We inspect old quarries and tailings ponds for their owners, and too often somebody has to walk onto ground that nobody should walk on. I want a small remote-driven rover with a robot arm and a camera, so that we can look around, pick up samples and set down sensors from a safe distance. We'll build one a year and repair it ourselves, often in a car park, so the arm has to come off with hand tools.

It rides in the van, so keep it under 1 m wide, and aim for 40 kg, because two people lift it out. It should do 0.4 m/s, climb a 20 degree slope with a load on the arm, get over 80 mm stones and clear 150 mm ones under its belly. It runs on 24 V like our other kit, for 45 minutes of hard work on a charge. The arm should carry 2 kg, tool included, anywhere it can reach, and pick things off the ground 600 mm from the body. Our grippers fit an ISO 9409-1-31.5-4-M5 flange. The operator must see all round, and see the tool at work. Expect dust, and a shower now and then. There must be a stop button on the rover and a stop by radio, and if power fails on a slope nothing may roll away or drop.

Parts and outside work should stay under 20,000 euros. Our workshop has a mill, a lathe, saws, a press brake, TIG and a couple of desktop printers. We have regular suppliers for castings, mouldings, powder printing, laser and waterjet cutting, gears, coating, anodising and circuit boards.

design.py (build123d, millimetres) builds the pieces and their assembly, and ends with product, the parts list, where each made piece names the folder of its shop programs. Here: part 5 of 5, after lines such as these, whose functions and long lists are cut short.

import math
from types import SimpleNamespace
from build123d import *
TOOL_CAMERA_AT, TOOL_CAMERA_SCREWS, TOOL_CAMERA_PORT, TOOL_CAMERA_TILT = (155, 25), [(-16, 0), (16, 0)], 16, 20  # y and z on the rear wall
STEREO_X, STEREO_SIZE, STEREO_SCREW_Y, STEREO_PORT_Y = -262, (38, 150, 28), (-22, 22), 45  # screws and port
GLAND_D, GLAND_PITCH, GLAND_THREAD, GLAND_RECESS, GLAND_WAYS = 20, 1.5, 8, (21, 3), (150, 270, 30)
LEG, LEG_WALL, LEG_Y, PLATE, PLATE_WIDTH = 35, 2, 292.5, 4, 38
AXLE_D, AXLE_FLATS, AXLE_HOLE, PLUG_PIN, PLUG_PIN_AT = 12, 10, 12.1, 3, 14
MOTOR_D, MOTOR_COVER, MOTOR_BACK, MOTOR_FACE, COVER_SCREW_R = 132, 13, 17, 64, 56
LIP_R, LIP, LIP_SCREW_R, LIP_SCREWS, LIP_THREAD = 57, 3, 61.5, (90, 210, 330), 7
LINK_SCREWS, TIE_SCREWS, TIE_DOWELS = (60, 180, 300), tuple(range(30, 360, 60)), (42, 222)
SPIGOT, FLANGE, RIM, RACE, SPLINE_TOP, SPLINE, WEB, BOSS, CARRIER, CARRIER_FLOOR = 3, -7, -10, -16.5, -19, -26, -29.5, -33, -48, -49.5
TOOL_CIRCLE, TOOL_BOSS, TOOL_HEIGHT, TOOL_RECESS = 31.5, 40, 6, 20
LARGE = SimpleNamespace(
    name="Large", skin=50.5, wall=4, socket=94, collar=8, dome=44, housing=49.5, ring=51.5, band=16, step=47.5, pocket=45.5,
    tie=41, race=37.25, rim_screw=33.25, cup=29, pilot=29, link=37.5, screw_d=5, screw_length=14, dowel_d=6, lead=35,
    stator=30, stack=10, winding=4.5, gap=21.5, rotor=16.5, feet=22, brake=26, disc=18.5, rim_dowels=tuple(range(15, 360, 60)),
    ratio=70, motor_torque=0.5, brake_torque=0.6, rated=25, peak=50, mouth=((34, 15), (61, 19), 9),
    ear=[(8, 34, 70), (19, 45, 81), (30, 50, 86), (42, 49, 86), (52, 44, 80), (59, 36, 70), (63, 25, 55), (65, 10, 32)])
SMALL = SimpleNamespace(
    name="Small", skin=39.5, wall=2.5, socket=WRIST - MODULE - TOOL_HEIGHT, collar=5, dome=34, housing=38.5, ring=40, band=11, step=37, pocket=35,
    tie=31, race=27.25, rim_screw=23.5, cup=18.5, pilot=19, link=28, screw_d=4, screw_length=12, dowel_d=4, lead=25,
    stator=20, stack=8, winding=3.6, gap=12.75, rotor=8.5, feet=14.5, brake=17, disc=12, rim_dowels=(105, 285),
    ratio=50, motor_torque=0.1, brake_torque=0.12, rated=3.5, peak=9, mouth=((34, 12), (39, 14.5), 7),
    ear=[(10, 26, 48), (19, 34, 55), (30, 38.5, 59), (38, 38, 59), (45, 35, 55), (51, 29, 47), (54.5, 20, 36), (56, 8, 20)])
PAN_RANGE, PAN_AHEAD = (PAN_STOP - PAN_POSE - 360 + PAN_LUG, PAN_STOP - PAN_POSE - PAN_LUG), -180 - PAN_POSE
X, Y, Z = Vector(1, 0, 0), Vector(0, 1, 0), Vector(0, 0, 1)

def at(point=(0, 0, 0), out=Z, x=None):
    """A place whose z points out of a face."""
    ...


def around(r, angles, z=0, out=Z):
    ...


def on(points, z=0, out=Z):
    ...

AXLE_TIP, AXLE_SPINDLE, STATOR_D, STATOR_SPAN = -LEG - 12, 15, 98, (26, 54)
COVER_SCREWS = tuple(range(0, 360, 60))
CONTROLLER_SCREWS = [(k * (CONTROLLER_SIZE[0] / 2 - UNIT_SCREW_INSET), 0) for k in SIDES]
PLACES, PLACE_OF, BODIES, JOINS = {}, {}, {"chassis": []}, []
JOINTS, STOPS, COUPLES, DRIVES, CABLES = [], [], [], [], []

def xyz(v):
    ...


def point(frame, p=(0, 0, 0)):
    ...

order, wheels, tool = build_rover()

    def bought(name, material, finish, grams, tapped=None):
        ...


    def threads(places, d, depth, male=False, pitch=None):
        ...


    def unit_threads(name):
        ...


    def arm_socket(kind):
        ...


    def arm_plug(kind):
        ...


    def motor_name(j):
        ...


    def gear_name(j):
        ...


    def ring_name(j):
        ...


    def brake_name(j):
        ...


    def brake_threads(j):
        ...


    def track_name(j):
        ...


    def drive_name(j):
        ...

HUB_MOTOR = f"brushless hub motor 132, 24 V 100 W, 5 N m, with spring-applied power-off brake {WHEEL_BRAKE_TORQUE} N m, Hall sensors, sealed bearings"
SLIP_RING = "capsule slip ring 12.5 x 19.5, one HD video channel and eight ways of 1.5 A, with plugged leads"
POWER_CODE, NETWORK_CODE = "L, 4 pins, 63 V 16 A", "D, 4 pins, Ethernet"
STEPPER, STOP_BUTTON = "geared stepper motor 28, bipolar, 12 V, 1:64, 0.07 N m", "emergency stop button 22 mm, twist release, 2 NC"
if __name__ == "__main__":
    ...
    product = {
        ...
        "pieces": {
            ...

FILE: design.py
            "Motor plug": bought("sealed round inline plug and socket, keyed, three poles of 15 A and seven of 2 A", "PA6", "green plastic", 6),
            "Encoder lead sleeve": bought("slit insulating sleeve 6 x 1.7", "PVC", "white plastic", 0.2),
            "Large felt ring": bought("felt sealing strip 3 x 3, 280 long", "felt", "grey felt", 0.9),
            "Small felt ring": bought("felt sealing strip 3 x 3, 213 long", "felt", "grey felt", 0.7),
            "Skirt plug": bought("tapered stopper for a 7 mm hole", "silicone", "black rubber", 0.2),
            "Battery pad": bought("self-adhesive foam strip 20 x 3", "foam", "black rubber", 1),
            "Cable bush": bought("nylon cable bush 16 x 7, bore 13", "PA6", "black plastic", 1),
            "Cable gland": bought("nylon cable gland M20 x 1.5 with an insert for three 5 mm cables", "PA6", "grey plastic", 13,
                                  threads([at()], GLAND_D, GLAND_THREAD, male=True)),
            "Gear key": bought("parallel key DIN6885 A 6 x 6 x 20, steel C45", "steel C45", "steel", 5.3),
            "Hub key": bought("parallel key DIN6885 A 6 x 6 x 28, steel C45", "steel C45", "steel", 7.5),
            "Cable tie": bought("nylon tie 4.8 x 200, closed round a square leg", "PA6", "white plastic", 1.45),
            "Hub motor stator": bought(HUB_MOTOR, "steel and copper", "steel", 1030,
                                       threads([at((0, 0, -LEG + 2))], AXLE_D, -LEG + 2 - AXLE_TIP, male=True)),
            "Hub motor shell": bought(HUB_MOTOR, "aluminium with a steel magnet ring", "black paint", 500,
                                      threads(around(COVER_SCREW_R, COVER_SCREWS, MOTOR_BACK, -Z), 4,
                                              9) + threads(around(LIP_SCREW_R, LIP_SCREWS, MOTOR_FACE), 3, LIP_THREAD)),
            "Front motor cover": bought(HUB_MOTOR, "aluminium", "aluminium", 130),
            "Rear motor cover": bought(HUB_MOTOR, "aluminium", "black paint", 130),
            "Large stator": bought(motor_name(LARGE), "laminated steel and copper", "copper", 138),
            "Large rotor": bought(motor_name(LARGE), "steel ring with neodymium magnets", "nickel", 54),
            "Large brake body": bought(brake_name(LARGE), "steel and copper", "zinc steel", 108, brake_threads(LARGE)),
            "Large brake disc": bought(brake_name(LARGE), "steel with friction linings", "steel", 7),
            "Large circular spline": bought(gear_name(LARGE), "PA6-GF30", "#d8d2b8 plastic", 42),
            "Large flexspline": bought(gear_name(LARGE), "PA6", "#e2c65a plastic", 18),
            "Large wave generator": bought(gear_name(LARGE), "PA6-GF30", "grey plastic", 22),
            "Large slewing outer": bought(ring_name(LARGE), "aluminium", "aluminium", 52,
                                          threads(around(LARGE.tie, TIE_SCREWS, SPLINE_TOP, -Z), 3, RIM - 0.5 - SPLINE_TOP)),
            "Large slewing inner": bought(ring_name(LARGE), "aluminium", "aluminium", 30,
                                          threads(around(LARGE.rim_screw, TIE_SCREWS, RIM), 3, RIM - RACE)),
            "Large encoder track": bought(track_name(LARGE), "FR4", "black plastic", 4),
            "Large encoder reader": bought(track_name(LARGE), "FR4", "green plastic", 4),
            "Large driver": bought(drive_name(LARGE), "FR4", "green plastic", 30),
            "Small stator": bought(motor_name(SMALL), "laminated steel and copper", "copper", 60),
            "Small rotor": bought(motor_name(SMALL), "steel ring with neodymium magnets", "nickel", 22),
            "Small brake body": bought(brake_name(SMALL), "steel and copper", "zinc steel", 36, brake_threads(SMALL)),
            "Small brake disc": bought(brake_name(SMALL), "steel with friction linings", "steel", 4),
            "Small circular spline": bought(gear_name(SMALL), "PA6-GF30", "#d8d2b8 plastic", 27),
            "Small flexspline": bought(gear_name(SMALL), "PA6", "#e2c65a plastic", 10),
            "Small wave generator": bought(gear_name(SMALL), "PA6-GF30", "grey plastic", 9),
            "Small slewing outer": bought(ring_name(SMALL), "PA6-GF30", "white plastic", 20,
                                          threads(around(SMALL.tie, TIE_SCREWS, SPLINE_TOP, -Z), 3, RIM - 0.5 - SPLINE_TOP)),
            "Small slewing inner": bought(ring_name(SMALL), "PA6-GF30", "white plastic", 11,
                                          threads(around(SMALL.rim_screw, TIE_SCREWS, RIM), 3, RIM - RACE)),
            "Small encoder track": bought(track_name(SMALL), "FR4", "black plastic", 3),
            "Small encoder reader": bought(track_name(SMALL), "FR4", "green plastic", 3),
            "Small driver": bought(drive_name(SMALL), "FR4", "green plastic", 14),
            "Rotor magnet": bought("ring magnet 18 x 13 x 3, magnetised across, for commutation", "neodymium", "nickel", 3),
            "Arm controller": bought("robot arm controller 24 V 20 A, Ethernet and CAN", "aluminium", "grey paint", 200,
                                     threads(on(CONTROLLER_SCREWS, 0, -Z), 4, 8)),
            "Arm power socket": arm_socket(POWER_CODE),
            "Arm network socket": arm_socket(NETWORK_CODE),
            "Arm power plug": arm_plug(POWER_CODE),
            "Arm network plug": arm_plug(NETWORK_CODE),
            "Bus socket": bought("keyed socket for three 4 mm plugs, 15 A, on short plugged leads", "PA6", "white plastic", 2),
            "Stepper": bought(STEPPER, "zinc steel", "zinc steel", 38),
            "Stepper shaft": bought(STEPPER, "brass", "brass", 2),
            "Window": bought("glass disc 44 x 2", "glass", "clear", 8),
            "Camera block": bought("zoom camera module 12 V 3 W", "aluminium and glass", "black plastic", 60),
            "Camera board": bought("network camera board with two stepper outputs, PoE 12 W, conformally coated", "FR4", "green plastic", 35),
            "Slip ring body": bought(SLIP_RING, "PC with gold contacts", "black plastic", 6),
            "Slip ring core": bought(SLIP_RING, "PC with gold contacts", "black plastic", 2),
            "Ball plug": bought("keyed inline plug and socket, one coax and eight poles of 1 A", "PA6", "white plastic", 1),
            "Stereo camera": bought("stereo depth camera, USB 5 V 2 W", "aluminium", "#202226 paint", 170,
                                    threads(on([(0, y) for y in STEREO_SCREW_Y], 0, -Z), 3, 6)),
            "Tool camera": bought("small outdoor network camera, fixed lens 100 x 55 degrees, PoE 4 W, foot with gasket", "aluminium", "black paint", 90,
                                  threads(on(TOOL_CAMERA_SCREWS, 0, -Z), 4, 6)),
            "Computer": bought("fanless computer 12 V 25 W with CAN and 24 V inputs and outputs", "aluminium", "grey paint", 600, unit_threads("Computer")),
            "Converter": bought("DC converter 24 V to 12 V 10 A", "aluminium", "aluminium", 280, unit_threads("Converter")),
            "Network switch": bought("Ethernet switch 12 V, five ports with PoE", "aluminium", "blue paint", 220,
                                     unit_threads("Network switch")),
            "Radio": bought("Wi-Fi radio with two aerial ports, PoE 6 W", "ABS", "white plastic", 120, unit_threads("Radio")),
            "Inertial sensor": bought("inertial sensor, USB 5 V", "ABS", "orange plastic", 35, unit_threads("Inertial sensor")),
            "Wheel driver": bought("dual brushless motor driver 24 V, 2 x 15 A phase current, CAN, two brake outputs, screw terminals", "aluminium", "black paint", 190,
                                   unit_threads("Wheel driver")),
            "Contactor": bought("DC contactor 100 A with mirror contact, coil 24 V 6 W", "ABS", "black plastic", 320, unit_threads("Contactor")),
            "Main fuse": bought("bolt-down fuse holder with 70 A fuse", "ABS", "black plastic", 60, unit_threads("Main fuse")),
            "Safety relay": bought("configurable safety relay 24 V 3 W, two channels, monitored reset, feedback and watchdog inputs, timed outputs 4 A",
                                   "ABS", "yellow plastic", 160, unit_threads("Safety relay")),
            "Battery": bought("lithium-ion battery 24 V 25 Ah with 80 A protection board, thermistor and fused charge port", "lithium cells",
                              "blue plastic", 3800),
            "Stop button": bought(STOP_BUTTON, "PA6", "red plastic", 30, threads([at()], 22, 13, male=True)),
            "Stop contacts": bought(STOP_BUTTON, "PA6", "black plastic", 28),
            "Reset button": bought("sealed reset button for a 16 mm hole, 1 NO, 24 V 1 A", "stainless steel 304", "steel", 16,
                                   threads([at()], 16, 15, male=True, pitch=1)),
            "Reset nut": bought("panel nut M16 x 1", "brass", "nickel", 2.4, threads([at((0, 0, 3))], 16, 3, pitch=1)),
            "Charge socket": bought("circular connector M12 T, panel socket, 63 V 12 A, with dust cap", "brass", "nickel", 23,
                                    threads([at()], 16, 15, male=True)),
            "Socket nut": bought("panel nut M16 x 1.5", "brass", "nickel", 2.8, threads([at((0, 0, 3))], 16, 3)),
            "Isolator": bought("battery isolator switch 100 A, 22 mm panel hole", "PA6", "red plastic", 95,
                               threads([at()], 22, 13, male=True)),
            "Switch nut": bought("panel nut M22 x 1.5", "PA6", "black plastic", 2, threads([at((0, 0, 5))], 22, 5)),
            "Aerial": bought("puck aerial 2.4 and 5 GHz, M12 stud", "ABS", "black plastic", 35, threads([at()], 12, 14, male=True)),
            "Dome aerial": bought("self-adhesive dipole aerial 2.4 and 5 GHz, 30 x 12, with coaxial lead and SMA plug", "FR4", "green plastic", 2),
            "Aerial nut": {"bought": "ISO4035 M12"},
        },
        "bodies": BODIES,
        "joins": JOINS,
        "joints": JOINTS,
        "stops": STOPS,
        "couples": COUPLES,
        "drives": DRIVES,
        # Each hub is screwed to its plate and their dowel holes are reamed in one pass; the two are marked, and stay a pair.
        "tolerances": {"together": [["Rocker hub", "Inner knee plate"]]},
        "tools": [{"on": "Tool flange-1", "at": xyz(point(tool, Z * TOOL_HEIGHT)), "payload_kg": 2}],
        "rolls": {"along": [-1, 0, 0], "wheels": wheels},
        # Battery, 24 V: 10 mm2 silicone cable to the 70 A main fuse, the 100 A isolator and the power board's studs. It is charged in place, at 8 A,
        #   through the panel socket and its own fused charge port.
        # Currents: at 12 N m and full speed a hub motor takes 75 W for the shaft and 105 W in its copper, 7.5 A (12 A in the phases). With all six
        #   at peak: wheels 45 A, their brakes 1.5 A, arm at work 8 A, logic and stop circuit 2.7 A: 57 A.
        # 24 V logic, 5 A fuse, always on: converter -> 12 V 10 A for the computer and the network switch, whose PoE feeds radio, dome camera and tool camera;
        #   the computer's USB feeds the stereo camera and the inertial sensor.
        # The radio takes the better of two aerials: the dipole in the dome camera's bowl, above the lid, and the puck on the far side.
        #   A lost link, or a stop sent by radio, is a hold: after 0.5 s without the link the computer ramps the drives down and their drivers
        #   close all twelve brakes. The contactor stays closed, and the operator resumes by radio; nothing moves until then.
        # 24 V stop circuit, 3 A fuse: safety relay. It trips on either contact of the stop button, or when the computer's watchdog pulses end
        #   (a crash, or a drive that doesn't obey a hold). It tells the computer at once, the drives ramp down into the battery, and after 0.5 s the
        #   contactor opens; with that, or with any loss of supply, all twelve brakes close. Only the reset button arms it again, after a trip or
        #   after switching on, and only if the mirror contact shows the contactor open: it precharges through 10 ohms for 0.3 s, then closes it.
        # 24 V drives, behind the contactor, with a suppressor diode: three 20 A fuses and 2.5 mm2 to the dual wheel drivers (15.5 A each at peak),
        #   each with a plugged cable (phases, Hall sensors, brake) to a left and a right hub motor; one 15 A fuse and 1.5 mm2 to the arm's
        #   power plug and its controller, and 1.5 mm2 on from driver to driver, beside the CAN pair. The arm comes off with its two plugs undone.
        # Each joint driver has a socket for its motor (phases and thermistor), its ring encoder and its brake, and reads the rotor magnet itself.
        # The camera board drives the pan and tilt steppers and reads the camera module; the ball's leads pass the slip ring on the pan axis,
        #   a plug under the cheek's cover, and the hollow trunnion.
        "cables": CABLES,
        "order": order,
        "show": [
            {"move": {"roll": 400, "j2": 15, "j3": 25, "pan": PAN_AHEAD, "tilt": 15}, "seconds": 1.5},
            {"move": {"j2": 0, "j3": 0, "j6": 90, "pan": 0, "tilt": -10}, "seconds": 1},
            {"move": {"j2": -10, "j3": 94, "j4": 60, "j5": 90, "j6": -90, "tilt": 10}, "seconds": 1},
            {"move": {"j1": 178, "j2": -55, "j3": 80, "j4": 0, "j5": 30}, "seconds": 1.2},
            {"move": {"j2": -105, "j3": 5, "j5": -25, "j6": 0, "tilt": 25}, "seconds": 1},
            {"move": {"j1": 60, "j2": -25, "j3": 90, "j5": 30}, "seconds": 1.2},
            {"move": {"j1": 0, "j2": 0, "j3": 0, "j5": 0, "tilt": 0}, "seconds": 1}],
        "spec": {"grams": 40000, "volts": 24, "run_hours": 0.75},
    }
